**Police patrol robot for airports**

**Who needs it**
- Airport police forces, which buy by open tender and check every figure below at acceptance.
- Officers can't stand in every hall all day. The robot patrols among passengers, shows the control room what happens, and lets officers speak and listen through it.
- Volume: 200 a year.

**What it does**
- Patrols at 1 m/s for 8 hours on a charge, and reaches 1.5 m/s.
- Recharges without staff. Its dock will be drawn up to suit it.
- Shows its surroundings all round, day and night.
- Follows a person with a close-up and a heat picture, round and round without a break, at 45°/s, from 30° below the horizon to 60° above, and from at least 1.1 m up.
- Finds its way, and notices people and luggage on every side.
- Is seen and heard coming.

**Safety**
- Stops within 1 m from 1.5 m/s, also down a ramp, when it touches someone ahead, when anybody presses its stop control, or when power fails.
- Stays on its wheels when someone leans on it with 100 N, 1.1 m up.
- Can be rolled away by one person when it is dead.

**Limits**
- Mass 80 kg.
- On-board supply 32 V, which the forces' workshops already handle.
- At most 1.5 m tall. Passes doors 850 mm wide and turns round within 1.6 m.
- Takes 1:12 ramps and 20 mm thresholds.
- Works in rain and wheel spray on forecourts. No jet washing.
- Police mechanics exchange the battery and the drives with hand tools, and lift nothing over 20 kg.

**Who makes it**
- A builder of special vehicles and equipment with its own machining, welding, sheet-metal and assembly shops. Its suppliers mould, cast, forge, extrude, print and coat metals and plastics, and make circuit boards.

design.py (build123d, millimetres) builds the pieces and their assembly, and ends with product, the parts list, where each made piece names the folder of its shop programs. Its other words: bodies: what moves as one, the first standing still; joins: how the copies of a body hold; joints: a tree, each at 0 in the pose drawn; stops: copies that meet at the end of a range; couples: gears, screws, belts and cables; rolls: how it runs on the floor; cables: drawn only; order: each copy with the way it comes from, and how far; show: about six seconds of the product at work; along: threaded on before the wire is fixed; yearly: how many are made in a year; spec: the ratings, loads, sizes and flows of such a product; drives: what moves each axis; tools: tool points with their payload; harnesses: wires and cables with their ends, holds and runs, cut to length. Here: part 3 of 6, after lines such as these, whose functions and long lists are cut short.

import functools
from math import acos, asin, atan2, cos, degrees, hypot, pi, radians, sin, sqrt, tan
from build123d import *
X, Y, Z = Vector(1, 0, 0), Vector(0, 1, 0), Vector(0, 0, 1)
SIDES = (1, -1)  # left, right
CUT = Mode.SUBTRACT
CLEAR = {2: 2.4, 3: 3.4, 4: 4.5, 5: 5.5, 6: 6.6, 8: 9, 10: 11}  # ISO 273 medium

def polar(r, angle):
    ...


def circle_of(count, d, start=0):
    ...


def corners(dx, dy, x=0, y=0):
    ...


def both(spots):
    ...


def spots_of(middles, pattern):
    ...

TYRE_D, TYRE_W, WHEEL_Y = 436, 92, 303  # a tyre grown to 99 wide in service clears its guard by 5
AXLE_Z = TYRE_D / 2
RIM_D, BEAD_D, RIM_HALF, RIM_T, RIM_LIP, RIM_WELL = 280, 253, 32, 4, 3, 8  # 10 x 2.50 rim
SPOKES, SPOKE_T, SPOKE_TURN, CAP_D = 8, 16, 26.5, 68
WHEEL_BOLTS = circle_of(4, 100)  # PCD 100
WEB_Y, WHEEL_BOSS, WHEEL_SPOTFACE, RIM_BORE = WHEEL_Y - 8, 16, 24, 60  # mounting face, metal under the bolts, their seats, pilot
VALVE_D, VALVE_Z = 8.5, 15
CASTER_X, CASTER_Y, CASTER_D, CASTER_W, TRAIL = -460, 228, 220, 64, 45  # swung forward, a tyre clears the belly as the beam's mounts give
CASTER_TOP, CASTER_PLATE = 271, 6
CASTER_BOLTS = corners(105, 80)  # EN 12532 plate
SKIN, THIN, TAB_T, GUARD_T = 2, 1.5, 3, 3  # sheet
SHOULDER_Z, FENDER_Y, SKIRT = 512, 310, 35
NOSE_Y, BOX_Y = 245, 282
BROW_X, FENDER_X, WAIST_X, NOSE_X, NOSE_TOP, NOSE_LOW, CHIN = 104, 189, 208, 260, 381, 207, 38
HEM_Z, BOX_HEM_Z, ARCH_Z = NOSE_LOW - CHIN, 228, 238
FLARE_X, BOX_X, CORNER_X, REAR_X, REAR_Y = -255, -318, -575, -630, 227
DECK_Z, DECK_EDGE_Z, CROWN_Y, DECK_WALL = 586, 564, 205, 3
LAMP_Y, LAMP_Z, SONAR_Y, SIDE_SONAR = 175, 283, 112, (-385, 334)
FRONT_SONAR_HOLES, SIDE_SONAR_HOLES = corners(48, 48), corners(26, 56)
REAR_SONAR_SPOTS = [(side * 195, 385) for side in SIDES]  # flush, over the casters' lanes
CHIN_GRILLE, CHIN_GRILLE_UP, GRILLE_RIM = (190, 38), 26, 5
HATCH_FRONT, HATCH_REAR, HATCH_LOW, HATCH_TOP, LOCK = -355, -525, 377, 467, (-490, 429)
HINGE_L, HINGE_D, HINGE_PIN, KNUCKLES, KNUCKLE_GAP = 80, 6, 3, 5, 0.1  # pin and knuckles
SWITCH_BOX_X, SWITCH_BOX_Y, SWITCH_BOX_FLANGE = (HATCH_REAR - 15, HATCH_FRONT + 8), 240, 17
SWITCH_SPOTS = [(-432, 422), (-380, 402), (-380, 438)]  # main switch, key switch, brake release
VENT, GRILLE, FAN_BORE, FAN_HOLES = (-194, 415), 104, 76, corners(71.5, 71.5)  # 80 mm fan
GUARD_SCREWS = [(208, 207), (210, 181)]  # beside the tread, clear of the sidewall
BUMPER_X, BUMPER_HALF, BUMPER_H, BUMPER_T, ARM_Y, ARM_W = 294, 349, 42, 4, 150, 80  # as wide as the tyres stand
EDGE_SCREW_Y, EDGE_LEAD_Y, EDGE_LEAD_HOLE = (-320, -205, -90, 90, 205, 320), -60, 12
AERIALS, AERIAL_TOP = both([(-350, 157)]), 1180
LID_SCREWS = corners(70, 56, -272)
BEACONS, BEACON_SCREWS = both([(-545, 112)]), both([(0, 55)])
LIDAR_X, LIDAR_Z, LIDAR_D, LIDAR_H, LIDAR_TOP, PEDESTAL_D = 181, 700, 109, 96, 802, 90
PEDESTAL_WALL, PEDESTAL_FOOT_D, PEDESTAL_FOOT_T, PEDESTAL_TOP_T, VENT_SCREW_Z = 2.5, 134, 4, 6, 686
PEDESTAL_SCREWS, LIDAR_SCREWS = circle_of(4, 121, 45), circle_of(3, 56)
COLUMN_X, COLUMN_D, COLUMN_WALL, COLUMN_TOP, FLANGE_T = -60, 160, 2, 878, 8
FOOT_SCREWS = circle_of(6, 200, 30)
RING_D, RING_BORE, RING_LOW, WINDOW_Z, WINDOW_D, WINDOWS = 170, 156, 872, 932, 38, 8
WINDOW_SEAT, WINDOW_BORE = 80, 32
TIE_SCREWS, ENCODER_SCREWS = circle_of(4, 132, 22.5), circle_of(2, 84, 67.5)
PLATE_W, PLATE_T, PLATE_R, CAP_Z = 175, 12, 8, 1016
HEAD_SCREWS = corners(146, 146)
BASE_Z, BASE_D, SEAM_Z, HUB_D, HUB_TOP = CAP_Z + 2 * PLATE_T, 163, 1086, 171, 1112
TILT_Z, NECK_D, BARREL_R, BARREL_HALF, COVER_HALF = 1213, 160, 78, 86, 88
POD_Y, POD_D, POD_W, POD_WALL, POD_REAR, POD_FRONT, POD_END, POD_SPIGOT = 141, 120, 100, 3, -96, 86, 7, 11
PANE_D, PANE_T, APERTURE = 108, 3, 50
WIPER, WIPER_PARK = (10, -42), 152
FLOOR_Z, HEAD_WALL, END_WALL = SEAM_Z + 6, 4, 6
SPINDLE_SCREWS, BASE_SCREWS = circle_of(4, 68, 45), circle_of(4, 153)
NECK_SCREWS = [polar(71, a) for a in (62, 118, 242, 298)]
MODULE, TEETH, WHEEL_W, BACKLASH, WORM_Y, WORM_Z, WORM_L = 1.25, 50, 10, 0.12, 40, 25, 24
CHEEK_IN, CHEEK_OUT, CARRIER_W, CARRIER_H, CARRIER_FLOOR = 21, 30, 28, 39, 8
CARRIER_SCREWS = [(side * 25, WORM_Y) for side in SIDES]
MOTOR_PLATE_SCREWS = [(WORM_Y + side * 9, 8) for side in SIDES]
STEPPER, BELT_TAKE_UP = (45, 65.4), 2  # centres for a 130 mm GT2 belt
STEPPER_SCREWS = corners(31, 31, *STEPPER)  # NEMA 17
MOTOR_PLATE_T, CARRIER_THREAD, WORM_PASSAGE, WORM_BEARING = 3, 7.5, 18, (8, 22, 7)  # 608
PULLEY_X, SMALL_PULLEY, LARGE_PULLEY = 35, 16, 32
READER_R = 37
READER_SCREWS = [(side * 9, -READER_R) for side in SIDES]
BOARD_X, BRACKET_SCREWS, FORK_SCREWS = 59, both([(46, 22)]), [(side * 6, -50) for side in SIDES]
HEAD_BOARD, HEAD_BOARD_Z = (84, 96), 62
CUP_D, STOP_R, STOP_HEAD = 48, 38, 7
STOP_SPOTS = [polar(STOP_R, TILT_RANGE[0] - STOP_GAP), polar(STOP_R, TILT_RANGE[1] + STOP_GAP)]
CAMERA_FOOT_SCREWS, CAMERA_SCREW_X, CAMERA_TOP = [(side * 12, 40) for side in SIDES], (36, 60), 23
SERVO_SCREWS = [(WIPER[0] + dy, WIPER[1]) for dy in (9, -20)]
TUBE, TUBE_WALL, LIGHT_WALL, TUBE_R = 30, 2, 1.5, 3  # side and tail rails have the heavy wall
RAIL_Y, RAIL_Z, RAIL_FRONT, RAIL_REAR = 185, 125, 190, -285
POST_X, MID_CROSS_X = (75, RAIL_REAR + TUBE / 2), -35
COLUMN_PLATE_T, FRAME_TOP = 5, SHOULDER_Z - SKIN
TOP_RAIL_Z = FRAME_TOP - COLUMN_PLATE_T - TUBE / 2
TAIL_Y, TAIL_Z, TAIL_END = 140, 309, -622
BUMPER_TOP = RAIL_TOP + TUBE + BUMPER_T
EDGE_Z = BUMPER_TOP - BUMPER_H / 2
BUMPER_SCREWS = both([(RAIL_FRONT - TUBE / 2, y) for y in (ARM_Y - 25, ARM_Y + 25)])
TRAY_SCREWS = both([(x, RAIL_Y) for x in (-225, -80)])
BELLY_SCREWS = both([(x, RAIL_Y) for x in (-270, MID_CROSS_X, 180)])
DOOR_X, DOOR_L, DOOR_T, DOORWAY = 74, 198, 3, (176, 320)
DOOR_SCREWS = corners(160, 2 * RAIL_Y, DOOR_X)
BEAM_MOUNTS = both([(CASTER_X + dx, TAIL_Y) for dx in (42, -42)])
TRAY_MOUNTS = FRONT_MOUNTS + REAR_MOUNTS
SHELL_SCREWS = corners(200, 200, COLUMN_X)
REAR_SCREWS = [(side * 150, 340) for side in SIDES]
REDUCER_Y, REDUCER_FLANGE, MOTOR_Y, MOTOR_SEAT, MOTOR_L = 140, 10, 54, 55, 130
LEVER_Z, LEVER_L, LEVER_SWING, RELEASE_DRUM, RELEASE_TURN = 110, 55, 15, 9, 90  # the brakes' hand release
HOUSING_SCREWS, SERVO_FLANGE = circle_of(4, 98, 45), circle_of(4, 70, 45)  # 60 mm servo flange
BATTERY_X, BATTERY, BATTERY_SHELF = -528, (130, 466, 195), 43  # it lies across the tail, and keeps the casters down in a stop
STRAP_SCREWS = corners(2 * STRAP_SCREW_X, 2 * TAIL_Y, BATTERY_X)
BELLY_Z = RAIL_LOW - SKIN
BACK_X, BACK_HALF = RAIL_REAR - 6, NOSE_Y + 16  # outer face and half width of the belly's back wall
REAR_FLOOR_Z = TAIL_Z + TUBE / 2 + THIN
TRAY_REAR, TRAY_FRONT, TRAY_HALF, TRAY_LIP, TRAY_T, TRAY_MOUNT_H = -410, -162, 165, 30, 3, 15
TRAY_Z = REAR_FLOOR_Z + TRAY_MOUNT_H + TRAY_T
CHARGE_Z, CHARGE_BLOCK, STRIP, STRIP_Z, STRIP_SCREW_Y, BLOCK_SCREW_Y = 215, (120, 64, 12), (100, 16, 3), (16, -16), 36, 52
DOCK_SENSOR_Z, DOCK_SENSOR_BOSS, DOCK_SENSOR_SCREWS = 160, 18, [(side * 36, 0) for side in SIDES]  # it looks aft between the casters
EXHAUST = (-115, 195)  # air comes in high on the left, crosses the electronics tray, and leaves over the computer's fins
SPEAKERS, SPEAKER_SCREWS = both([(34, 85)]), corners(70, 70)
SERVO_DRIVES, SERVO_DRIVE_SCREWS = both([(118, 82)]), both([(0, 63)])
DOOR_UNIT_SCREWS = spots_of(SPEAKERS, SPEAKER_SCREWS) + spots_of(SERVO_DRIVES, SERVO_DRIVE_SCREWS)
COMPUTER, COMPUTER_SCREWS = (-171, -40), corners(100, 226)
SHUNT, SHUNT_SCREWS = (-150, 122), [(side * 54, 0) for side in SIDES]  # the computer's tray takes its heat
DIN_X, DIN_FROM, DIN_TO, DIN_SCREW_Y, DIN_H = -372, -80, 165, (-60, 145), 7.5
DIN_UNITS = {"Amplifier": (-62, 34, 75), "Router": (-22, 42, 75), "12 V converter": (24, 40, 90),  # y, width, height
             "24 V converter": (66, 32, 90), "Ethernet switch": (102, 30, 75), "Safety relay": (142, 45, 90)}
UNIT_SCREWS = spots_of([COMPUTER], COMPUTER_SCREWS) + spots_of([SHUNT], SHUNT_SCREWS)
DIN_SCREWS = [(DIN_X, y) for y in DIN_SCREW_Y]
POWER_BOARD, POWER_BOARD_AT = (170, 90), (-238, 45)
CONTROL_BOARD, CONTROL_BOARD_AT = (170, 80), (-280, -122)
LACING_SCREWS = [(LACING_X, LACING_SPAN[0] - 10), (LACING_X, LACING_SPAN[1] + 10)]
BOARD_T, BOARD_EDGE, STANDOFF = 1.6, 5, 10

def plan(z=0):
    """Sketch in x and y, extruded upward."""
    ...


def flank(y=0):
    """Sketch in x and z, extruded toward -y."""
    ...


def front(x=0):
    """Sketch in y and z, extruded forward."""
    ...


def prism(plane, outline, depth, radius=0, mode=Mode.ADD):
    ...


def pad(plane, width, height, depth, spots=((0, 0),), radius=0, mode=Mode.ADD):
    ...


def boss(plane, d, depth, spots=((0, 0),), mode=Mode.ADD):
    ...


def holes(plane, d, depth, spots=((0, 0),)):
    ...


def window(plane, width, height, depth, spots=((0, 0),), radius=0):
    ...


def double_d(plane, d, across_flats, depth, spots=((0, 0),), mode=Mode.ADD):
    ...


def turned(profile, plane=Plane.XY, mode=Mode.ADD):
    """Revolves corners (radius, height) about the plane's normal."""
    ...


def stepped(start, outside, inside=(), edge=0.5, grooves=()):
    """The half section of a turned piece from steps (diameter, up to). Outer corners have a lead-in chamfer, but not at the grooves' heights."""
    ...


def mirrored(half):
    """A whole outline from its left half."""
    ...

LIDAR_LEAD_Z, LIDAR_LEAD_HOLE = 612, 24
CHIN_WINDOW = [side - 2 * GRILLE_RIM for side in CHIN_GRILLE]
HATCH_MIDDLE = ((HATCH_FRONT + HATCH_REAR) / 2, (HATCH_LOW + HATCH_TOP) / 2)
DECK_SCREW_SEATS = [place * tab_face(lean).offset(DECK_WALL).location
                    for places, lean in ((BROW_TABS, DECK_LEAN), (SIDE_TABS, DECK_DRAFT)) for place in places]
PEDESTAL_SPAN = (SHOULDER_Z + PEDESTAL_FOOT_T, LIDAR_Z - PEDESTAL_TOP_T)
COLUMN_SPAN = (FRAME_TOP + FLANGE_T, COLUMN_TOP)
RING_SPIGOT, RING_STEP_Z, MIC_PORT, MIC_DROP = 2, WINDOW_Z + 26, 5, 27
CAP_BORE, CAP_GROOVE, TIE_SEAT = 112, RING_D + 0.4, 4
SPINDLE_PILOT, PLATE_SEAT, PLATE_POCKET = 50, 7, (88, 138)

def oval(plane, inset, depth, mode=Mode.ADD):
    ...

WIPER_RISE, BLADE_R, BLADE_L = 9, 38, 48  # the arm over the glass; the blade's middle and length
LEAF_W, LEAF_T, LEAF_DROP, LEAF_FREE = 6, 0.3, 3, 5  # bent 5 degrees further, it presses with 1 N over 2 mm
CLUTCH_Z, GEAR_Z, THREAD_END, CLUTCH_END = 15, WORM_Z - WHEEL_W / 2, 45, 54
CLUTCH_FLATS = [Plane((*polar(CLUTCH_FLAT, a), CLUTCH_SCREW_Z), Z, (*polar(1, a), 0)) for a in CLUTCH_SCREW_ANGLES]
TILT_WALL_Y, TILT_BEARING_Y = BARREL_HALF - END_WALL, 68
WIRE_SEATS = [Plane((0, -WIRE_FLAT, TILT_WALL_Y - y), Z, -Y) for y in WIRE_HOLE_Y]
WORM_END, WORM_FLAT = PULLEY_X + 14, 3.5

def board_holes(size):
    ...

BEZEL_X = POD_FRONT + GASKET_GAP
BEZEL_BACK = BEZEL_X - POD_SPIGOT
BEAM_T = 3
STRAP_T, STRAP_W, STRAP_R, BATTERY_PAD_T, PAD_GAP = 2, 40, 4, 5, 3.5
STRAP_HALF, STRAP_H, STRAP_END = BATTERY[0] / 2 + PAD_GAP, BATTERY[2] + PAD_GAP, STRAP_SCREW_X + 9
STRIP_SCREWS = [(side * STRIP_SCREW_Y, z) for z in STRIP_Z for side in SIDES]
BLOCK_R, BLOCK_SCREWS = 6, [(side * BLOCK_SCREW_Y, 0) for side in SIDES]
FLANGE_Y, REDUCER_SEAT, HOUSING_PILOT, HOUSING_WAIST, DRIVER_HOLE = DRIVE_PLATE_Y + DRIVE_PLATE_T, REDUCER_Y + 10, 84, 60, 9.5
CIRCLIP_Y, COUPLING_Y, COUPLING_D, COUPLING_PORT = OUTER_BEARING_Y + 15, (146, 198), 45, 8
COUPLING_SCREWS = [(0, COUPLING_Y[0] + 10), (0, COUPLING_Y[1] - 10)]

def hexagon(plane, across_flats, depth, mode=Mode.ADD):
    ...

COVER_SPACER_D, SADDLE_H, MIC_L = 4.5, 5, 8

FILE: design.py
def make_tray_mount():
    with BuildPart() as mount:
        boss(plan(), 20, 15)
        boss(plan(), 4, -10)
        holes(plan(15), 4, -6)
    return mount.part


# ---------------------------------------------------------------- Bought units
# Sockets in each unit's own coordinates: name: (plug, middle of its mouth, way out)
SOCKETS = {
    "Battery": {name: (plug, ((BATTERY[0] - BATTERY_SHELF) / 2, y, BATTERY[2] - BATTERY_SHELF + 3), Z)
                for name, plug, y in (("main", "XT60", 70), ("data", "JST XH 3", -80))},
    "Servo drive": {"supply": ("XT30", (20, -35, 37), Z), "motor": ("Mini-Fit 2x3", (-15, -25, 37), Z), "safety": ("JST XH 4", (20, 0, 37), Z),
                    "encoder": ("JST XH 6", (-15, 20, 37), Z), "can": ("JST XH 3", (20, 35, 37), Z)},
    "Drive motor": {"motor": ("lead", (35, -12, 100), X), "encoder": ("lead", (35, 12, 120), X)},
    "Computer": {"supply": ("Mini-Fit 2x1", (78, 85, 50), X), "lan": ("RJ45", (78, 50, 50), X), "audio": ("jack", (78, 10, 50), X),
                 "usb": ("USB-A", (78, -60, 50), X)},
    "Ethernet switch": {"supply": ("JST VH 2", (35, 0, 78), Z), **{f"lan{k + 1}": ("RJ45", (18 - 17 * k, 0, 78), Z) for k in range(5)}},
    "Router": {"supply": ("Micro-Fit 2x1", (30, 0, 78), Z), "lan": ("RJ45", (-48, 0, 78), Z),
               **{f"rf{k}": ("SMA", (*spot, 78), Z) for k, spot in enumerate(corners(22, 22, -8), 1)}},
    "Amplifier": {"supply": ("Micro-Fit 2x1", (25, 0, 78), Z), "audio": ("jack", (-40, 0, 78), Z), "out": ("JST XH 4", (-5, 0, 78), Z)},
    "12 V converter": {"io": ("Mini-Fit 2x3", (0, 0, 93), Z)},
    "24 V converter": {"io": ("Micro-Fit 2x2", (0, 0, 93), Z)},
    "Safety relay": {name: (plug, (x, y, 93), Z) for name, plug, x, y in (
        ("supply", "JST VH 2", 25, -11), ("button", "JST XH 4", -10, -11), ("edge", "JST PH 4", -40, -11), ("head", "JST XH 2", 40, 11),
        ("drives", "Micro-Fit 2x4", 10, 11), ("status", "JST GH 3", -20, 11), ("keys", "JST XH 5", -45, 11))},
    "Shunt regulator": {"io": ("XT30", (30, 0, 38), Z)},
    "Key switch": {"io": ("lead", (0, 0, -31), -Z)},
    "Release housing": {"io": ("lead", (0, 0, -25), -Z)},
    "Video encoder": {"lan": ("RJ45", (0, 0, -3), -Z), "mic": ("JST GH 2", (0, 0, 25), Z),
                      **{f"in{k + 1}": ("JST GH 4", (*polar(27, 45 * k), 25), Z) for k in range(WINDOWS)}},
    "Microphone": {"io": ("lead", (RING_BORE / 2 - MIC_L - 2, 0, 0), -X)},
    "Ring camera": {"io": ("lead", (0, 0, -22), -Z)},
    "Ring lamp": {"io": ("lead", (0, 0, -22), -Z)},
    "Front sonar": {"io": ("JST XH 4", (0, 0, -19), -Z)},
    "Side sonar": {"io": ("JST XH 4", (0, 17, -19), -Z)},
    "Rear sonar": {"io": ("lead", (0, 0, -16), -Z)},
    "Dock sensor": {"io": ("JST XH 4", (0, 0, -8), -Z)},
    "Headlamp": {"io": ("lead", (0, 0, -33), -Z)},
    "Fan": {"io": ("lead", (0, 43, 15), Y)},
    "Speaker": {"io": ("JST XH 2", (-28, 0, 19), -X)},
    "Stop button": {"io": ("lead", (0, 0, -38), -Z)},
    "Stepper": {"io": ("JST PH 4", (0, 0, -41), -Z)},
    "Read head": {"io": ("JST GH 4", (0, -READER_R - 7, 14), -Y)},
    "Zoom camera": {"io": ("JST GH 8", (19, 0, 0), -X)},
    "Thermal camera": {"io": ("JST GH 4", (19, 0, 0), -X)},
    "Wiper servo": {"io": ("lead", (-5, 0, -25), -Z)},
}
SOCKET_SIZES = {"XT60": (17, 10), "XT30": (12, 7), "RJ45": (16, 15), "USB-A": (15, 8), "Mini-Fit": (16, 12), "Micro-Fit": (10, 9), "JST": (12, 6)}


def socket_plane(at, out):
    return Plane(at, X if abs(out.Y) else Y, out)


def sockets(unit):
    for plug, at, out in SOCKETS[unit].values():
        mouth = socket_plane(at, out)
        if size := SOCKET_SIZES.get(plug.split()[0]):
            pad(mouth, *size, -4)
            window(mouth, size[0] - 2, size[1] - 2, -1)
        else:
            boss(mouth, 7, -5)


def make_tyre():
    seat, flange, crown, wide = BEAD_D / 2, RIM_D / 2 + 1, TYRE_D / 2, TYRE_W / 2
    with BuildPart() as tyre:
        with BuildSketch(Plane.XZ):
            with BuildLine():
                Polyline((crown - 10, 0), (crown - 20, 28), (175, wide - 7), (flange, RIM_HALF - 9), (seat, RIM_HALF - 9),
                         (seat, RIM_HALF - RIM_LIP), (seat + RIM_LIP, RIM_HALF), (flange, RIM_HALF), (flange + 2, RIM_HALF + 5))
                ThreePointArc((flange + 2, RIM_HALF + 5), (175, wide), (crown - 17, wide - 5))
                ThreePointArc((crown - 17, wide - 5), (crown - 8, wide - 12), (crown - 3, wide - 22))
                RadiusArc((crown - 3, wide - 22), (crown, 0), 97.5)
                mirror(about=Plane.XZ)
            make_face()
            with Locations((crown, -20), (crown, -8), (crown, 8), (crown, 20)):
                Rectangle(10, 3, mode=CUT)
        revolve(axis=Axis.Z)
        for side in SIDES:
            with BuildSketch(plan(side * 25)):
                with PolarLocations(crown, 40, 4.5 + side * 2):
                    Rectangle(24, 4)
            extrude(amount=side * 25, mode=CUT)
    return tyre.part


WHEEL_FACE, WHEEL_DISH, WHEEL_BOSS_D = RIM_HALF + RIM_T, 5, 126


def make_wheel():
    """Cast in one piece, about the tyre's middle plane; the bolts lie between its spokes."""
    seat, well, back = BEAD_D / 2, BEAD_D / 2 - RIM_WELL, WEB_Y - WHEEL_Y
    with BuildPart() as wheel:
        with BuildSketch(mode=Mode.PRIVATE) as spoke:
            with BuildLine():
                ThreePointArc((28, -7), (80, -9), (131, -5))
                Line((131, -5), (128, 30))
                ThreePointArc((128, 30), (112, 12), (88, 3))
                ThreePointArc((88, 3), (58, 1), (28, 4))
                Line((28, 4), (28, -7))
            make_face()
        with BuildSketch():
            with PolarLocations(0, SPOKES, SPOKE_TURN):
                add(spoke.sketch)
        extrude(amount=WHEEL_FACE + 1)
        turned([(32, 0), (62, 0), (seat - 1, WHEEL_FACE - SPOKE_T), (seat - 1, WHEEL_FACE), (80, WHEEL_FACE), (32, WHEEL_FACE - WHEEL_DISH - 1)],
               mode=Mode.INTERSECT)
        turned(mirrored([(well, 5), (seat, 8), (seat, RIM_HALF), (RIM_D / 2, RIM_HALF), (RIM_D / 2, WHEEL_FACE), (seat - RIM_T, WHEEL_FACE),
                         (seat - RIM_T, 10), (well - RIM_T, 7)]))
        turned(stepped(back, [(WHEEL_BOSS_D, back + WHEEL_BOSS), (CAP_D + 4, WHEEL_FACE - WHEEL_DISH)], [(RIM_BORE + 0.1, WHEEL_FACE - WHEEL_DISH)]))
        holes(plan(back), CLEAR[10], WHEEL_BOSS, WHEEL_BOLTS)
        holes(plan(back + WHEEL_BOSS), WHEEL_SPOTFACE, WHEEL_FACE, WHEEL_BOLTS)
        holes(front(seat), VALVE_D, -2 * RIM_T, [(0, VALVE_Z)])
    return wheel.part


def make_wheel_disc():
    """Closes the wheel behind its spokes."""
    with BuildPart() as disc:
        turned(stepped(-THIN, [(BEAD_D - 2 * (RIM_WELL + RIM_T), 0)], [(WHEEL_BOSS_D, 0)], 0))
    return disc.part


def make_hub_cap():
    seat = WHEEL_FACE - WHEEL_DISH
    with BuildPart() as cap:
        turned(stepped(seat - 8, [(RIM_BORE + 0.1, seat), (CAP_D, seat + 6)], [(RIM_BORE - 4, seat + 3), (0, seat + 6)], 1.5))
    return cap.part


def make_valve():
    bend = BEAD_D / 2 - 15
    with BuildPart() as valve:
        boss(front(bend - 4), VALVE_D, 18.5, [(0, VALVE_Z)])
        boss(plan(VALVE_Z), 7, 18, [(bend, 0)])
    return valve.part


FORK_TOP, FORK_HALF = ARCH_Z - 4, CASTER_W / 2 + 5


def make_caster_plate():
    with BuildPart() as plate:
        pad(plan(CASTER_TOP), 130, 100, -CASTER_PLATE, radius=10)
        boss(plan(CASTER_TOP), 80, -16)
        holes(plan(CASTER_TOP), CLEAR[10], -CASTER_PLATE, CASTER_BOLTS)
    return plate.part


def make_caster_fork():
    axle = (-TRAIL, CASTER_D / 2)
    with BuildPart() as fork:
        prism(flank(FORK_HALF + 4), [(42, FORK_TOP), (-36, FORK_TOP), (-TRAIL - 24, axle[1] - 18), (-TRAIL + 14, axle[1] - 22)], 2 * FORK_HALF + 8, 9)
        window(plan(), 200, 2 * FORK_HALF, FORK_TOP - 6)
        boss(plan(FORK_TOP), 76, CASTER_TOP - 16 - FORK_TOP)
        boss(flank(FORK_HALF), 12, 2 * FORK_HALF, [axle])
        for side in SIDES:
            hexagon(Plane((axle[0], side * (FORK_HALF + 4), axle[1]), X, side * Y), 18, 8)
    return fork.part


def make_caster_rim():
    half = [(6.05, FORK_HALF - 0.2), (18, FORK_HALF - 0.2), (20, 12), (44, 8), (50, 22), (60, 26), (60, 22), (53, 19)]
    with BuildPart() as rim:
        turned(mirrored(half))
    return rim.part


def make_caster_tyre():
    crown, wide = CASTER_D / 2, CASTER_W / 2
    with BuildPart() as tyre:
        with BuildSketch(Plane.XZ):
            with BuildLine():
                Polyline((53, 0), (53, 19), (60, 22), (62, 25))
                ThreePointArc((62, 25), (83, wide), (crown - 5, wide - 11))
                RadiusArc((crown - 5, wide - 11), (crown, 0), 47)
                mirror(about=Plane.XZ)
            make_face()
        revolve(axis=Axis.Z)
        for side in SIDES:
            with BuildSketch(plan(side * 7)):
                with PolarLocations(crown, 30, 6 + side * 3):
                    Rectangle(16, 6)
            extrude(amount=side * 25, mode=CUT)
    return tyre.part


INPUT_SCREW = [(0, -18)]


def make_reducer_case():
    """Right-angle planetary reducer; the motor's flange faces +x."""
    with BuildPart() as case:
        pad(plan(REDUCER_Y), 62, 62, -REDUCER_FLANGE, radius=5)
        boss(plan(REDUCER_Y + 3), 49.97, -3)
        boss(plan(MOTOR_Y), 58, REDUCER_Y - MOTOR_Y)
        pad(front(-31), 62, 62, 31 + MOTOR_SEAT, [(0, MOTOR_Y)], 5)
        holes(plan(REDUCER_Y), 5, -REDUCER_FLANGE, SERVO_FLANGE)
        holes(plan(MOTOR_Y - 10), 17.1, REDUCER_Y)
        seat = Plane((MOTOR_SEAT, 0, MOTOR_Y), Y, X)
        holes(seat, 50, -4)
        holes(seat, 28.1, -MOTOR_SEAT)
        holes(flank(31), 7, 62, [(MOTOR_SEAT + z, MOTOR_Y) for _, z in INPUT_SCREW])
        holes(seat, 5, -12, SERVO_FLANGE)
    return case.part


def make_reducer_output():
    with BuildPart() as shaft:
        turned(stepped(MOTOR_Y - 10, [(17, REDUCER_Y + 5), (14, REDUCER_Y + 32)]))
        pad(front(4), 5, 25, 5, [(0, REDUCER_Y + 18.5)], 2.5)
    return shaft.part


def make_reducer_input():
    with BuildPart() as sleeve:
        boss(plan(-5), 28, 13.7 - MOTOR_SEAT)
        holes(front(), 4, 14, INPUT_SCREW)
        holes(plan(), 14, -31)
        window(plan(), 9.3, 5, -31, [(4.65, 0)])
    return sleeve.part


SHEATH_STOP, SHEATH_D = -30, 4


def make_drive_motor():
    with BuildPart() as motor:
        pad(plan(), 60, 60, MOTOR_L, radius=4)
        holes(plan(8), 17, MOTOR_L, SERVO_FLANGE)
        holes(plan(), CLEAR[5], 8, SERVO_FLANGE)
        boss(plan(), 49.97, -3)
        holes(plan(-3), 14.1, 20)
        holes(plan(12), 30.6, 70)
        boss(flank(33), 6, 66, [(0, LEVER_Z)])  # pivots of the brake's release lever
        pad(plan(MOTOR_L), 3, 12, LEVER_Z + LEVER_L + 6 - MOTOR_L, [(SHEATH_STOP + 1.5, 0)])
        holes(front(SHEATH_STOP), SHEATH_D + 0.5, 3, [(0, LEVER_Z + LEVER_L)])
        sockets("Drive motor")
    return motor.part


def make_brake_lever():
    """A stirrup over the motor; pulled toward the cable's stop, it lifts the spring brake."""
    with BuildPart() as lever:
        pad(plan(LEVER_Z - 6), 12, 65, MOTOR_L + 15 - LEVER_Z)
        window(plan(LEVER_Z - 6), 12, 60.4, MOTOR_L + 12 - LEVER_Z)
        pad(plan(MOTOR_L + 9), 4, 10, LEVER_Z + LEVER_L - MOTOR_L - 4)
        holes(flank(33), 6.1, 66, [(0, LEVER_Z)])
    return lever.part


def make_drive_rotor():
    with BuildPart() as rotor:
        turned(stepped(-30, [(14, 12.1), (30, 81.9)]))
        pad(front(4), 5, 20, 5, [(0, -18)], 2.5)
    return rotor.part


def make_coupling():
    start, end = COUPLING_Y
    with BuildPart() as coupling:
        turned(stepped(start, [(COUPLING_D, start + 22), (COUPLING_D - 2, end - 22), (COUPLING_D, end)], [(14, start + 26), (19, end)]))
        window(plan(start), 9.3, 5, 26, [(4.65, 0)])
        window(plan(end), 12.3, 6, -26, [(6.15, 0)])
        holes(front(), 5, COUPLING_D / 2, COUPLING_SCREWS)
    return coupling.part


def make_stepper():
    with BuildPart() as motor:
        pad(plan(), 42, 42, -38, radius=5)
        boss(plan(), 22, 2)
        holes(plan(2), 5.1, -10)
        holes(plan(-6), 22.4, -24)
        holes(plan(), 3, -4.5, corners(31, 31))
        sockets("Stepper")
    return motor.part


def make_stepper_rotor():
    with BuildPart() as rotor:
        turned(stepped(-29.9, [(22, -6.1), (5, 19)], edge=0.3))
        window(plan(4), 2, 6, 15, [(3, 0)])
    return rotor.part


def pulley_r(teeth):
    return teeth / pi - 0.254  # GT2: 2 mm pitch, the pitch line lies in the belt


PULLEY_SCREW = [(0, 3)]


def make_pulley(teeth, bore):
    d = 2 * pulley_r(teeth)
    with BuildPart() as pulley:
        turned(stepped(0, [(d + 4, 6), (d, 13), (d + 4, 14)], [(bore, 14)], 0))
        holes(front(), 3, d, PULLEY_SCREW)
    return pulley.part


def make_belt():
    with BuildPart() as belt:
        for grow, mode in ((1.2, Mode.ADD), (0, CUT)):
            (y0, z0), (y1, z1) = (WORM_Y, WORM_Z), STEPPER
            large, small = pulley_r(LARGE_PULLEY) + grow, pulley_r(SMALL_PULLEY) + grow
            way, spread = degrees(atan2(z1 - z0, y1 - y0)), degrees(acos((large - small) / hypot(y1 - y0, z1 - z0)))
            with BuildSketch(front(PULLEY_X + 6.5)):
                with BuildLine():
                    a = [Vector(y0, z0) + polar(large, way + turn) for turn in (spread, 180, -spread)]
                    b = [Vector(y1, z1) + polar(small, way + turn) for turn in (-spread, 0, spread)]
                    ThreePointArc(*a)
                    Line(a[-1], b[0])
                    ThreePointArc(*b)
                    Line(b[-1], a[0])
                make_face()
            extrude(amount=6, dir=X, mode=mode)
    return belt.part


def make_read_head():
    with BuildPart() as head:
        pad(plan(), 26, 8, 3, [(0, -READER_R)], 2)
        pad(plan(), 12, 14, GEAR_Z - 0.5, [(0, 3 - READER_R)])
        holes(plan(), CLEAR[3], 3, READER_SCREWS)
        sockets("Read head")
    return head.part


def make_slip_ring():
    with BuildPart() as capsule:
        turned(stepped(-26, [(15.9, 0), (22, 2)]))
        holes(plan(2), 9.1, -20)
    return capsule.part


def make_slip_ring_rotor():
    with BuildPart() as rotor:
        boss(plan(-18), 9, 28)
        window(plan(3), 2, 10, 7, [(4.5, 0), (-4.5, 0)])
    return rotor.part


def make_camera(unit, lens):
    with BuildPart() as camera:
        pad(front(22), 42, 2 * CAMERA_TOP, BEZEL_BACK - 26, radius=3)
        turned([(0, 0), (lens / 2, 0), (lens / 2, 15), (lens / 2 - 4, 15), (lens / 4, 12), (0, 14)], front(BEZEL_BACK - 4))
        holes(plan(CAMERA_TOP), 3, -6, [(x, 0) for x in CAMERA_SCREW_X])
        sockets(unit)
    return camera.part


def make_pane(wiped):
    with BuildPart() as pane:
        oval(plan(POD_END), (POD_D - PANE_D) / 2 + 0.5, -PANE_T)
        if wiped:
            holes(plan(POD_END), 7, -PANE_T, [WIPER])
    return pane.part


WIPER_Z = POD_SPIGOT + POD_END + WIPER_RISE  # from the servo's face to the arm


def make_wiper_servo():
    ears = [(u - WIPER[0], 0) for u, _ in SERVO_SCREWS]
    with BuildPart() as servo:
        pad(plan(), 23, 12, -22, [(-5.5, 0)], 1)
        pad(plan(), 34, 12, -2, [(-5.5, 0)], 2)
        holes(plan(), CLEAR[2], -2, ears)
        holes(plan(), 5.1, -8)
        sockets("Wiper servo")
    return servo.part


def make_wiper_shaft():
    with BuildPart() as shaft:
        boss(plan(-8), 5, WIPER_Z + 9.4)
        window(plan(WIPER_Z), 6, 2, 2, both([(0, 2.8)]))
        holes(plan(WIPER_Z + 1.4), 3, -7)
    return shaft.part


def make_wiper_blade():
    """Its lip gives 0.1 under the leaf's force."""
    with BuildPart() as blade:
        prism(front(BLADE_R - BLADE_L / 2), [(y, z - WIPER_RISE) for y, z in ((-2, 4), (2, 4), (2, 2.5), (0.3, -0.1), (-0.3, -0.1), (-2, 2.5))], BLADE_L)
    return blade.part


def make_blade_holder():
    """The rubber's steel back. The leaf enters the clip at its middle, so both ends press alike."""
    with BuildPart() as holder:
        pad(plan(4 - WIPER_RISE), BLADE_L, 4, 1, [(BLADE_R, 0)])
        pad(plan(5 - WIPER_RISE), 8, LEAF_W + 1.5, 2, [(BLADE_R, 0)])
        window(plan(-LEAF_DROP), 8, LEAF_W, LEAF_T, [(BLADE_R - 1, 0)])
    return holder.part


def make_ring_insert(unit, eye):
    """A sealed cartridge behind its own round window."""
    with BuildPart() as insert:
        turned([(0, -19), (WINDOW_BORE / 2 - 0.2, -19), (WINDOW_BORE / 2 - 0.2, 0), (WINDOW_D / 2 - 0.1, 0), (WINDOW_D / 2 - 0.1, 4),
                (eye / 2 + 3, 4), (eye / 2, 2), (eye / 4, 3.4), (0, 3.8)])
        sockets(unit)
    return insert.part


def make_video_encoder():
    with BuildPart() as encoder:
        boss(plan(), 72, 22)
        boss(plan(), 16, 3, ENCODER_SCREWS)
        holes(plan(), CLEAR[4], 3, ENCODER_SCREWS)
        sockets("Video encoder")
    return encoder.part


LIDAR_LEAD = (-LIDAR_D / 2 - 9, 0, 1)


def make_lidar():
    with BuildPart() as lidar:
        turned(stepped(0, [(LIDAR_D, 16), (LIDAR_D - 2, LIDAR_H)], edge=1))
        pad(plan(1), 22, 16, 13, [(LIDAR_LEAD[0] + 4, 0)], 5)
        holes(plan(), 4, 8, LIDAR_SCREWS)
    return lidar.part


AERIAL_D, AERIAL_SOCKET = 20, (24, 58)


def make_aerial_mount():
    floor, top = AERIAL_SOCKET
    with BuildPart() as mount:
        turned(stepped(-16, [(16, 0), (36, 6), (28, floor), (AERIAL_D + 4, top)], edge=1))
        hexagon(plan(9), 30, 10)
        holes(plan(floor), AERIAL_D + 0.1, top - floor)
    return mount.part


def make_aerial():
    with BuildPart() as aerial:
        turned(stepped(AERIAL_SOCKET[0], [(AERIAL_D, AERIAL_TOP - DECK_Z - 14), (AERIAL_D + 2, AERIAL_TOP - DECK_Z)], edge=1.5))
    return aerial.part


def make_whip():
    with BuildPart() as whip:
        turned(stepped(-11, [(6, 0), (18, 8), (8, 24), (3, 62), (7, 80), (3, 128), (5, 136)]))
    return whip.part


def make_gnss():
    with BuildPart() as aerial:
        pad(plan(), 84, 116, 30, radius=16)
        fillet(aerial.edges().group_by(Axis.Z)[-1], 6)
        boss(plan(), 12, -14)
    return aerial.part


def make_beacon_base():
    with BuildPart() as base:
        with BuildSketch():
            RectangleRounded(104, 176, 18)
        extrude(amount=14, taper=18)
        boss(plan(), 12, -8)
        holes(plan(), 4, 9, BEACON_SCREWS)
    return base.part


def make_beacon_lens():
    with BuildPart() as lens:
        with BuildSketch(plan(14)):
            RectangleRounded(92, 164, 16)
        extrude(amount=20, taper=10)
        fillet(lens.edges().group_by(Axis.Z)[-1], 9)
        window(plan(34), 64, 2, -1, [(0, 12 * k) for k in range(-5, 6)])
        window(plan(34), 2, 134, -1, [(12 * k, 0) for k in range(-2, 3)])
    return lens.part


def make_stop_button():
    with BuildPart() as button:
        turned(stepped(-35, [(20, -16), (22, 0), (29, 5), (18, 12), (28, 26)], edge=2))
        sockets("Stop button")
    return button.part


def make_headlamp():
    with BuildPart() as lamp:
        turned(stepped(-30, [(44, -14), (50, 0), (62, 5)], edge=1.5))
        for x, y in circle_of(5, 32, 90):
            turned([(0, 2), (3, 1), (8.5, 5), (0, 5)], Plane((x, y, 0)), CUT)
        sockets("Headlamp")
    return lamp.part


def make_sonar(unit, pattern, body, eyes, rise=0):
    with BuildPart() as sonar:
        pad(plan(), 2 * pattern[0][0] + 10, 2 * pattern[0][1] + 10, 3, radius=5)
        pad(plan(), *body, -16, [(0, rise)], 4)
        boss(plan(), 21, 7, eyes)
        holes(plan(7), 15, -2, eyes)
        holes(plan(), CLEAR[3], 3, pattern)
        sockets(unit)
    return sonar.part


def make_rear_sonar():
    with BuildPart() as sonar:
        turned(stepped(-14, [(22, 0), (26, 1.5)]))
        holes(plan(1.5), 15, -0.5)
        sockets("Rear sonar")
    return sonar.part


def make_dock_sensor():
    with BuildPart() as sensor:
        pad(plan(), 84, 26, 3, radius=5)
        pad(plan(), 60, 26, 12, radius=5)
        window(plan(12), 48, 16, -1, radius=4)
        boss(plan(), DOCK_SENSOR_BOSS, -5)
        holes(plan(), CLEAR[4], 3, DOCK_SENSOR_SCREWS)
        sockets("Dock sensor")
    return sensor.part


def make_bumper_edge():
    with BuildPart() as edge:
        prism(flank(BUMPER_HALF), [(0, -15), (20, -15), (29, -6), (29, 6), (20, 15), (0, 15)], 2 * BUMPER_HALF, 5)
        holes(front(), 4, 8, [(y, 0) for y in EDGE_SCREW_Y])
    return edge.part


def make_fan():
    with BuildPart() as fan:
        pad(plan(), 80, 80, 25, radius=4)
        holes(plan(), FAN_BORE, 25)
        boss(plan(2), 32, 21)
        for k in range(7):
            prism(plan(8).rotated((0, 0, 360 * k / 7)), [(12, -4), (38.5, -4), (37, 12), (12, 4)], 2)
        holes(plan(4), 13, 21, FAN_HOLES)
        holes(plan(), CLEAR[4], 4, FAN_HOLES)
        sockets("Fan")
    return fan.part


GRILLE_T, GRILLE_SEAT = 9, 2

def make_fan_grille():
    """Its slats overlap and shed spray downward; the filter mat behind them isn't drawn."""
    inside = GRILLE - 2 * GRILLE_RIM
    with BuildPart() as grille:
        pad(plan(), GRILLE, GRILLE, GRILLE_T, radius=4)
        window(plan(), inside, inside, GRILLE_T)
        for y in range(-40, 41, 10):
            prism(front(-inside / 2), [(y + 4, 1), (y + 6, 1), (y - 4, GRILLE_T), (y - 6, GRILLE_T)], inside)
        boss(plan(), 12, GRILLE_T, FAN_HOLES)
        holes(plan(GRILLE_SEAT), 8.5, GRILLE_T, FAN_HOLES)
        holes(plan(), CLEAR[4], GRILLE_SEAT, FAN_HOLES)
    return grille.part


def make_chin_grille():
    """Barbs along its skirt snap in behind the chin."""
    length, height = CHIN_WINDOW
    with BuildPart() as grille:
        pad(plan(), *CHIN_GRILLE, 3, radius=4)
        pad(plan(), length - 0.4, height - 0.4, -SKIN - 3, radius=3)
        for side in SIDES:
            barb = [(height / 2 - 0.4, -SKIN), (height / 2 + 0.5, -SKIN), (height / 2 - 0.4, -SKIN - 3)]
            prism(front(-length / 4), [(side * y, z) for y, z in barb], length / 2)
        window(plan(), length - 3, height - 3, -SKIN - 3, radius=2)
        window(plan(), 6, height - 5, 3, [(12 * k, 0) for k in range(-7, 8)], 3)
    return grille.part


def make_speaker():
    with BuildPart() as speaker:
        pad(plan(), 84, 84, 3, radius=7)
        turned([(0, 3), (39, 3), (25, 13), (25, 25), (0, 25)])
        turned([(0, 0), (36, 0), (12, 12), (0, 9)], mode=CUT)
        holes(plan(), CLEAR[4], 3, SPEAKER_SCREWS)
        sockets("Speaker")
    return speaker.part


def make_battery():
    depth, _, height = BATTERY
    with BuildPart() as battery:
        pad(plan(), *BATTERY)
        fillet(battery.edges(), 6)
        window(plan(height), 2 * BATTERY_SHELF, 210, -BATTERY_SHELF, [(depth / 2, 0)], 6)  # for its plugs
        pad(plan(height), 110, 5, 8, both([(0, TAIL_Y + side * (STRAP_W / 2 + 3)) for side in SIDES]))  # ribs beside the straps
        for side in SIDES:
            window(plan(height), 96, 46, -12, [(0, side * 195)], 6)  # for the fingers
            handle = [(58, 0), (58, 18), (-58, 18), (-58, 0), (-48, 0), (-48, 10), (48, 10), (48, 0)]
            prism(flank(side * 195 + 8), [(x, height + z) for x, z in handle], 16)
        sockets("Battery")
    return battery.part


def make_computer():
    with BuildPart() as computer:
        pad(plan(4), 150, 208, 66, radius=4)
        window(plan(70), 150, 6, -10, [(0, 12 * k) for k in range(-8, 9)])
        pad(plan(), 130, 26, 4, both([(0, 107)]), 3)
        holes(plan(), CLEAR[4], 4, COMPUTER_SCREWS)
        sockets("Computer")
    return computer.part


def make_servo_drive():
    with BuildPart() as drive:
        pad(plan(), 76, 138, 3, radius=3)
        pad(plan(), 76, 112, 34, radius=3)
        holes(plan(), CLEAR[4], 3, SERVO_DRIVE_SCREWS)
        sockets("Servo drive")
    return drive.part


def make_shunt_regulator():
    with BuildPart() as shunt:
        pad(plan(), 120, 50, 4, radius=3)
        pad(plan(), 96, 50, 35, radius=3)
        window(plan(35), 4, 50, -8, [(8 * k, 0) for k in range(-5, 3)])
        holes(plan(), CLEAR[4], 4, SHUNT_SCREWS)
        sockets("Shunt regulator")
    return shunt.part


def make_din_rail():  # EN 60715 TS35
    half = [(13.5, 0), (13.5, DIN_H - 1), (17.5, DIN_H - 1), (17.5, DIN_H), (12.5, DIN_H), (12.5, 1)]
    with BuildPart() as rail:
        prism(flank(DIN_TO), half + [(-x, z) for x, z in reversed(half)], DIN_TO - DIN_FROM)
        holes(plan(), CLEAR[4], 1, [(0, y) for y in DIN_SCREW_Y])
    return rail.part


def make_din_unit(unit):
    _, width, height = DIN_UNITS[unit]
    with BuildPart() as box:
        pad(plan(3.5), 120, width, height - 3.5, radius=2)
        window(plan(), 33.8, width, DIN_H)
        window(plan(DIN_H - 1), 35, width, 1)
        sockets(unit)
    return box.part


def studs(plane, d, spots):
    """Terminal studs; each nut stands a cable lug's thickness off its seat."""
    boss(plane, d, 1.8 * d, spots)
    for spot in spots:
        hexagon(Plane(plane.location * Pos(*spot, 1.2)), 1.6 * d, 0.8 * d)


SWITCH_STUDS, SWITCH_DEPTH = corners(24, 24), 32  # the battery's pole above, the charge strips' below


def make_main_switch():
    with BuildPart() as switch:
        pad(plan(), 46, 46, -SWITCH_DEPTH, radius=8)
        double_d(plan(), 22, 20, 12)
        pad(plan(12), 6, 20, 20, radius=2)
        studs(Plane((0, 0, -SWITCH_DEPTH), X, -Z), 6, SWITCH_STUDS)
    return switch.part


def make_key_switch():
    with BuildPart() as switch:
        boss(plan(), 28, -28)
        double_d(plan(), 22, 20, 12)
        window(plan(12), 1.5, 7, -6)
        sockets("Key switch")
    return switch.part


RELEASE_MOUTHS, RELEASE_REACH = [(RELEASE_DRUM, z) for z in (-6, -16)], 26


def make_release_housing():
    """Holds the drum that winds both brake cables, its detent and its switch."""
    with BuildPart() as housing:
        boss(plan(), 34, -22)
        boss(front(), 8, -RELEASE_REACH, RELEASE_MOUTHS)
        double_d(plan(), 22, 20, 12)
        holes(plan(12), 8.1, -31)
        holes(plan(-3), 2 * RELEASE_DRUM + 1, -16)
        sockets("Release housing")
    return housing.part


def make_release_drum():
    with BuildPart() as drum:
        boss(plan(-3.1), 2 * RELEASE_DRUM, -15.8)
        boss(plan(-3.1), 8, 15.6)
        double_d(plan(12.5), 8, 5, 12)
    return drum.part


def make_release_handle():
    with BuildPart() as handle:
        pad(plan(12.5), 34, 10, 18, radius=3)
        double_d(plan(12.5), 8, 5, 12, mode=CUT)
    return handle.part


def knuckled_leaf(side, knuckles):
    """Half of a weld-on hinge; the knuckles are on z, the leaf lies toward that side of x on a panel under them."""
    pitch, y = HINGE_L / KNUCKLES, (THIN - HINGE_D) / 2
    pad(plan(-HINGE_L / 2), 5.5, THIN, HINGE_L, [(side * 6.25, y)])
    for k in knuckles:
        low = plan(k * pitch + (KNUCKLE_GAP - HINGE_L) / 2)
        boss(low, HINGE_D, pitch - KNUCKLE_GAP)
        pad(low, 9, THIN, pitch - KNUCKLE_GAP, [(side * 4.5, y)])


def make_hinge_leaf():
    """It has both end knuckles, with the pin staked in them, so the hatch can neither drop nor be lifted off."""
    with BuildPart() as leaf:
        knuckled_leaf(1, range(0, KNUCKLES, 2))
        boss(plan(-HINGE_L / 2), HINGE_PIN, HINGE_L)
    return leaf.part


def make_hatch_leaf():
    with BuildPart() as leaf:
        knuckled_leaf(-1, range(1, KNUCKLES, 2))
        holes(plan(-HINGE_L / 2), HINGE_PIN + 0.1, HINGE_L)
    return leaf.part


def make_lock_body():
    with BuildPart() as body:
        turned(stepped(-13, [(16, 0), (23, 4)], [(11, 4)], 1))
        window(plan(), 16, 2, -13, both([(0, 8)]))
    return body.part


def make_lock_cam():
    reach = LOCK[0] - HATCH_REAR + 7
    with BuildPart() as cam:
        boss(plan(-15), 10.9, 19)
        window(plan(4), 1.5, 7, -6)
        prism(flank(6), [(-7, -13.1), (17, -13.1), (27, -SKIN), (reach, -SKIN), (reach, -SKIN - 2), (28, -SKIN - 2), (18, -15), (-7, -15)], 12)
    return cam.part


# ---------------------------------------------------------------- Where the copies stand
HOME = Location()
FLIP = Rot(180, 0, 0)
AXLES = [Plane((0, 0, AXLE_Z), Z, side * Y).location for side in SIDES]
MOTORS = [Pos(0, side * MOTOR_Y, AXLE_Z + MOTOR_SEAT) for side in SIDES]
CASTERS = [Pos(CASTER_X, side * CASTER_Y, 0) for side in SIDES]
COLUMN, PEDESTAL, HEAD = Pos(COLUMN_X, 0, 0), Pos(LIDAR_X, 0, 0), Pos(COLUMN_X, 0, TILT_Z)
HEAD_FLOOR = COLUMN * Pos(0, 0, FLOOR_Z)
WORM_DRIVES = [HEAD_FLOOR * Rot(0, 0, 90), HEAD * flank(TILT_WALL_Y).location]  # pan, tilt
WORMS = [drive * Plane((0, WORM_Y, WORM_Z), -Y, X).location for drive in WORM_DRIVES]
STEPPERS = [drive * front(CHEEK_OUT).location * Pos(*STEPPER) for drive in WORM_DRIVES]
WORM_WHEELS = [drive * Rot(0, 0, 90) for drive in WORM_DRIVES]
WIRE_GROMMETS = [WORM_DRIVES[1] * seat.location for seat in WIRE_SEATS]
READERS = [HEAD_FLOOR * Rot(0, 0, 180), WORM_DRIVES[1]]
TRUNNIONS = [HEAD * Plane((0, 0, 0), X, side * Y).location for side in SIDES]
PODS = [HEAD * Pos(0, side * POD_Y, 0) for side in SIDES]
POD_BODIES = [PODS[0], PODS[1] * FLIP]
BEZELS = [pod * front(BEZEL_X).location for pod in PODS]
WIPER_SERVO = BEZELS[1] * Pos(*WIPER, -POD_SPIGOT)
WIPER_ARM = WIPER_SERVO * Rot(0, 0, WIPER_PARK) * Pos(0, 0, WIPER_Z)
BOARDS = {"Head board": (HEAD_BOARD, HEAD_FLOOR * Plane((BOARD_X + SKIN - STANDOFF, 0, HEAD_BOARD_Z), -Y, -X).location),
          "Power board": (POWER_BOARD, Pos(*POWER_BOARD_AT, TRAY_Z - TRAY_T + STANDOFF) * Rot(0, 0, 90)),
          "Control board": (CONTROL_BOARD, Pos(*CONTROL_BOARD_AT, TRAY_Z - TRAY_T + STANDOFF))}
SPEAKER_SEATS = [Pos(*spot, BELLY_Z) * Rot(0, 0, side * 90) for spot, side in zip(SPEAKERS, SIDES)]
PACK = Pos(BATTERY_X, 0, REAR_FLOOR_Z)
STRAPS = [PACK * Pos(0, side * TAIL_Y, 0) for side in SIDES]
BATTERY_PADS = [strap * Plane(middle, Y, way).location for strap in STRAPS
                for middle, way in (((0, 0, STRAP_H), -Z), *[((side * STRAP_HALF, 0, STRAP_H / 3), -side * X) for side in SIDES])]
CHARGER = Plane((BACK_X, 0, CHARGE_Z), -Y, -X).location
DOCK_SENSOR = CHARGER * Pos(0, DOCK_SENSOR_Z - CHARGE_Z)
MICROPHONE = COLUMN * Pos(0, 0, WINDOW_Z - MIC_DROP)
VENTS = [flank(NOSE_Y - SKIN).location * Pos(*VENT), front(BACK_X + SKIN).location * Pos(*EXHAUST)]
FANS, GRILLES = [VENTS[0] * Rot(0, 0, 180), VENTS[1]], [vent * Pos(0, 0, -SKIN) * Rot(0, 180, 0) for vent in VENTS]
FRONT_SONARS = [front(NOSE_X).location * Pos(side * SONAR_Y, LAMP_Z) for side in SIDES]
SIDE_SONARS = [Plane((SIDE_SONAR[0], side * BOX_Y, SIDE_SONAR[1]), -side * X, side * Y).location for side in SIDES]
REAR_SONARS = [Plane((REAR_X, *spot), -Y, -X).location for spot in REAR_SONAR_SPOTS]
HEADLAMPS = [front(NOSE_X).location * Pos(side * LAMP_Y, LAMP_Z) for side in SIDES]
MAIN_SWITCH, KEY_SWITCH, RELEASE = SWITCHES = [Plane((x, SWITCH_BOX_Y - THIN, z), -X, Y).location for x, z in SWITCH_SPOTS]
HINGE, CAM_LOCK = Pos(HATCH_FRONT - 0.75, BOX_Y + 3, HATCH_MIDDLE[1]), Plane((LOCK[0], BOX_Y, LOCK[1]), -X, Y).location
DECK, UNDER_DECK, UNDER_CARRIER = plan(DECK_Z), plan(DECK_Z - DECK_WALL), plan(DECK_Z - DECK_WALL - SKIN)
TIE_MOUNTS = {  # what each is stuck to, and its place there: the bundle runs along x
    **{f"flank {k}": ("Right panel-1", Plane((x, SKIN - NOSE_Y, 440), X, Y)) for k, x in enumerate((-230, -50, 120), 1)},
    **{f"nose {k}": ("Top panel-1", Plane((NOSE_X - SKIN, y, 355), Y, -X)) for k, y in enumerate((-185, -45, 90), 1)},
    "vent": ("Left panel-1", Plane((-238, NOSE_Y - SKIN, 350), -X, -Y)),
    **{f"{name.lower()} tail": (f"{name} panel-1", Plane((-520, side * (BOX_Y - SKIN), 350), -X, -side * Y))
       for name, side in zip(("Left", "Right"), SIDES)},
    "charge": ("Belly plate-1", Plane((BACK_X + SKIN, 90, 255), Z, X)),
    **{f"switch {k}": ("Post-2", Plane((POST_X[1], RAIL_Y + TUBE / 2, z), -X, Y)) for k, z in enumerate((355, 380), 1)},
    "column": ("Column plate-1", Plane((COLUMN_X - 102, 15, FRAME_TOP - COLUMN_PLATE_T), -X, -Z)),
    "stop": ("Column plate-1", Plane((COLUMN_X - 102, 145, FRAME_TOP - COLUMN_PLATE_T), -X, -Z)),
    **{f"{name} {k}": (f"Top rail-{n}", Plane((x, side * (RAIL_Y - TUBE / 2), TOP_RAIL_Z), X, -side * Y))
       for name, n, side in (("supply", 1, 1), ("signal", 2, -1)) for k, x in enumerate((-110, 5), 1)},
    **{f"lidar {k}": ("Top rail-1", Plane((x, RAIL_Y, TOP_RAIL_Z - TUBE / 2), X, -Z)) for k, x in enumerate((-20, -120), 1)},
    "aerials": ("Aerial carrier-1", Plane((-290, 0, UNDER_CARRIER.origin.Z), X, -Z)),
    "beacons": ("Aerial carrier-1", Plane((-420, -115, UNDER_CARRIER.origin.Z), X, -Z)),
}
LUG_SCREWS = STRIP_SCREWS[1::2]
LIDAR_GROMMET = Plane((LIDAR_X - PEDESTAL_D / 2, 0, LIDAR_LEAD_Z), Y, -X)


def at(frames, plane=Plane.XY, spots=((0, 0),), turn=HOME):
    """Places on a plane of each frame; with turn=FLIP they face against the plane's normal."""
    return [frame * plane.location * Pos(*spot) * turn for frame in (frames if isinstance(frames, list) else [frames]) for spot in spots]


def on_rail(unit):
    return Pos(DIN_X, DIN_UNITS[unit][0], TRAY_Z)


def copies(piece, places):
    return [place * piece for place in places]


MOTOR_PULLEYS, WORM_PULLEYS = at(STEPPERS, plan(PULLEY_X - CHEEK_OUT)), at(WORMS, plan(PULLEY_X))
CAP, BUTTON, SUNK, BOLT, GRUB = "ISO4762", "ISO7380", "ISO10642", "ISO4017", "ISO4026"
# Every thread without a locking nut gets medium threadlocker, which also seals the screws that pass a weather wall.
SCREWS = {  # standard, thread, length, places
    "Housing screw": (CAP, 6, 16, at(AXLES, plan(FLANGE_Y + 10), HOUSING_SCREWS)),
    "Reducer screw": (CAP, 5, 20, at(AXLES, plan(REDUCER_SEAT), SERVO_FLANGE)),
    "Coupling screw": (GRUB, 5, 8, [p for axle in AXLES for r, spot in zip((9, 12), COUPLING_SCREWS) for p in at(axle, front(r + 8), [spot])]),
    "Input screw": (GRUB, 4, 4, at(MOTORS, front(13), INPUT_SCREW)),
    "Motor screw": (CAP, 5, 16, at(MOTORS, plan(8), SERVO_FLANGE)),
    "Wheel bolt": (BOLT, 10, 30, at(AXLES, plan(WEB_Y + WHEEL_BOSS + 2), WHEEL_BOLTS)),  # on washers; seats and mounting face are bare
    "Caster bolt": (BOLT, 10, 25, at(CASTERS, plan(CASTER_TOP + BEAM_T), CASTER_BOLTS)),
    "Beam screw": (CAP, 8, 12, at(HOME, plan(CASTER_TOP - 0.8), BEAM_MOUNTS, FLIP)),
    "Mount screw": (CAP, 8, 10, at(HOME, plan(TAIL_Z - TUBE / 2 + TUBE_WALL), BEAM_MOUNTS)),
    "Bumper screw": (CAP, 6, 16, at(HOME, plan(BUMPER_TOP), BUMPER_SCREWS)),
    "Edge screw": (BUTTON, 4, 10, at(HOME, front(BUMPER_X - BUMPER_T), [(y, EDGE_Z) for y in EDGE_SCREW_Y], FLIP)),
    "Belly screw": (BUTTON, 6, 16, at(HOME, plan(BELLY_Z), BELLY_SCREWS, FLIP)),
    "Tray screw": (BUTTON, 6, 16, at(HOME, plan(BELLY_Z - DOOR_T), TRAY_SCREWS, FLIP)),
    "Strap screw": (BUTTON, 6, 16, at(HOME, plan(REAR_FLOOR_Z + STRAP_T), STRAP_SCREWS)),
    "Door screw": (BUTTON, 6, 16, at(HOME, plan(BELLY_Z - DOOR_T), DOOR_SCREWS, FLIP)),
    "Door unit screw": (BUTTON, 4, 8, at(HOME, plan(BELLY_Z + 3), DOOR_UNIT_SCREWS)),
    "Fan screw": (BUTTON, 4, 16, at(GRILLES, plan(GRILLE_SEAT), FAN_HOLES)),
    "Block screw": (BUTTON, 4, 16, at(CHARGER, plan(CHARGE_BLOCK[2]), BLOCK_SCREWS)),
    "Sensor screw": (BUTTON, 4, 8, at(DOCK_SENSOR, plan(3), DOCK_SENSOR_SCREWS)),
    "Strip screw": (SUNK, 4, 25, at(CHARGER, plan(CHARGE_BLOCK[2] + STRIP[2]), STRIP_SCREWS)),
    "Tray mount screw": (BUTTON, 4, 8, at(HOME, plan(TRAY_Z), TRAY_MOUNTS)),
    "Rail screw": (BUTTON, 4, 8, at(HOME, plan(TRAY_Z + 1), DIN_SCREWS)),
    "Unit screw": (BUTTON, 4, 10, at(HOME, plan(BELLY_Z + 4), UNIT_SCREWS)),
    "Lacing screw": (BUTTON, 4, 8, at(HOME, plan(TRAY_Z + SKIN), LACING_SCREWS)),
    "Board screw": (BUTTON, 3, 6, [p for size, place in BOARDS.values() for p in at(place, plan(BOARD_T), board_holes(size))]),
    "Shell screw": (BUTTON, 5, 8, at(HOME, plan(SHOULDER_Z), SHELL_SCREWS) + at(HOME, front(REAR_X), REAR_SCREWS, FLIP)),
    "Sonar screw": (BUTTON, 3, 8, at(FRONT_SONARS, plan(3), FRONT_SONAR_HOLES) + at(SIDE_SONARS, plan(3), SIDE_SONAR_HOLES)),
    "Guard screw": (BUTTON, 4, 8, at(HOME, flank(NOSE_Y + GUARD_T), GUARD_SCREWS, FLIP) + at(HOME, flank(-NOSE_Y - GUARD_T), GUARD_SCREWS)),
    "Deck screw": (BUTTON, 4, 10, at(DECK_SCREW_SEATS, plan(1))),
    "Lid screw": (BUTTON, 4, 8, at(HOME, DECK, LID_SCREWS)),
    "Beacon screw": (BUTTON, 4, 10, at(HOME, UNDER_DECK, spots_of(BEACONS, BEACON_SCREWS), FLIP)),
    "Pedestal screw": (CAP, 4, 8, at(PEDESTAL, plan(PEDESTAL_SPAN[0]), PEDESTAL_SCREWS)),
    "Vent screw": (BUTTON, 3, 6, at(PEDESTAL, front(PEDESTAL_D / 2), [(0, VENT_SCREW_Z)])),
    "Lidar screw": (CAP, 4, 12, at(PEDESTAL, plan(PEDESTAL_SPAN[1]), LIDAR_SCREWS, FLIP)),
    "Foot screw": (CAP, 8, 20, at(COLUMN, plan(COLUMN_SPAN[0]), FOOT_SCREWS)),
    "Encoder screw": (BUTTON, 4, 10, at(COLUMN, plan(COLUMN_TOP + 3), ENCODER_SCREWS)),
    "Tie screw": (CAP, 6, 150, at(COLUMN, plan(CAP_Z + TIE_SEAT), TIE_SCREWS)),
    "Head screw": (CAP, 8, 25, at(COLUMN, plan(BASE_Z + 1.6), HEAD_SCREWS)),  # a straight driver reaches them with the head panned 45 degrees
    "Spindle screw": (CAP, 6, 14, at(COLUMN, plan(BASE_Z - PLATE_T + PLATE_SEAT), SPINDLE_SCREWS, FLIP)),
    "Base screw": (CAP, 4, 12, at(COLUMN, plan(BASE_Z - PLATE_T + PLATE_SEAT), BASE_SCREWS, FLIP)),
    "Neck screw": (CAP, 4, 16, at(COLUMN, plan(SEAM_Z), NECK_SCREWS, FLIP)),
    "Carrier screw": (BUTTON, 4, 12, at(WORM_DRIVES, plan(-END_WALL), CARRIER_SCREWS, FLIP)),
    "Motor plate screw": (BUTTON, 4, 8, at(WORM_DRIVES, front(CHEEK_OUT + MOTOR_PLATE_T), MOTOR_PLATE_SCREWS)),
    "Stepper screw": (BUTTON, 3, 6, at(WORM_DRIVES, front(CHEEK_OUT + MOTOR_PLATE_T), STEPPER_SCREWS)),
    "Pulley screw": (GRUB, 3, 4, [p for pair in zip(MOTOR_PULLEYS, WORM_PULLEYS) for pulley, flat in zip(pair, (2, WORM_FLAT))
                                  for p in at(pulley, front(flat + 4), PULLEY_SCREW)]),
    "Clutch screw": (GRUB, 4, 4, [drive * flat.offset(4).location for drive in WORM_DRIVES for flat in CLUTCH_FLATS]),
    "Reader screw": (CAP, 3, 8, at(READERS, plan(3), READER_SCREWS)),
    "Bracket screw": (CAP, 3, 10, at(COLUMN, plan(SEAM_Z), BRACKET_SCREWS, FLIP)),
    "Fork screw": (CAP, 3, 6, at(HEAD_FLOOR, plan(THIN), FORK_SCREWS)),
    "Stop screw": (CAP, 4, 5, at(HEAD, flank(BARREL_HALF), STOP_SPOTS, FLIP) + at(HEAD, flank(-BARREL_HALF), STOP_SPOTS)),
    "Pod stop": (CAP, 4, 10, at(POD_BODIES, flank(-POD_W / 2), [(STOP_R, 0)])),
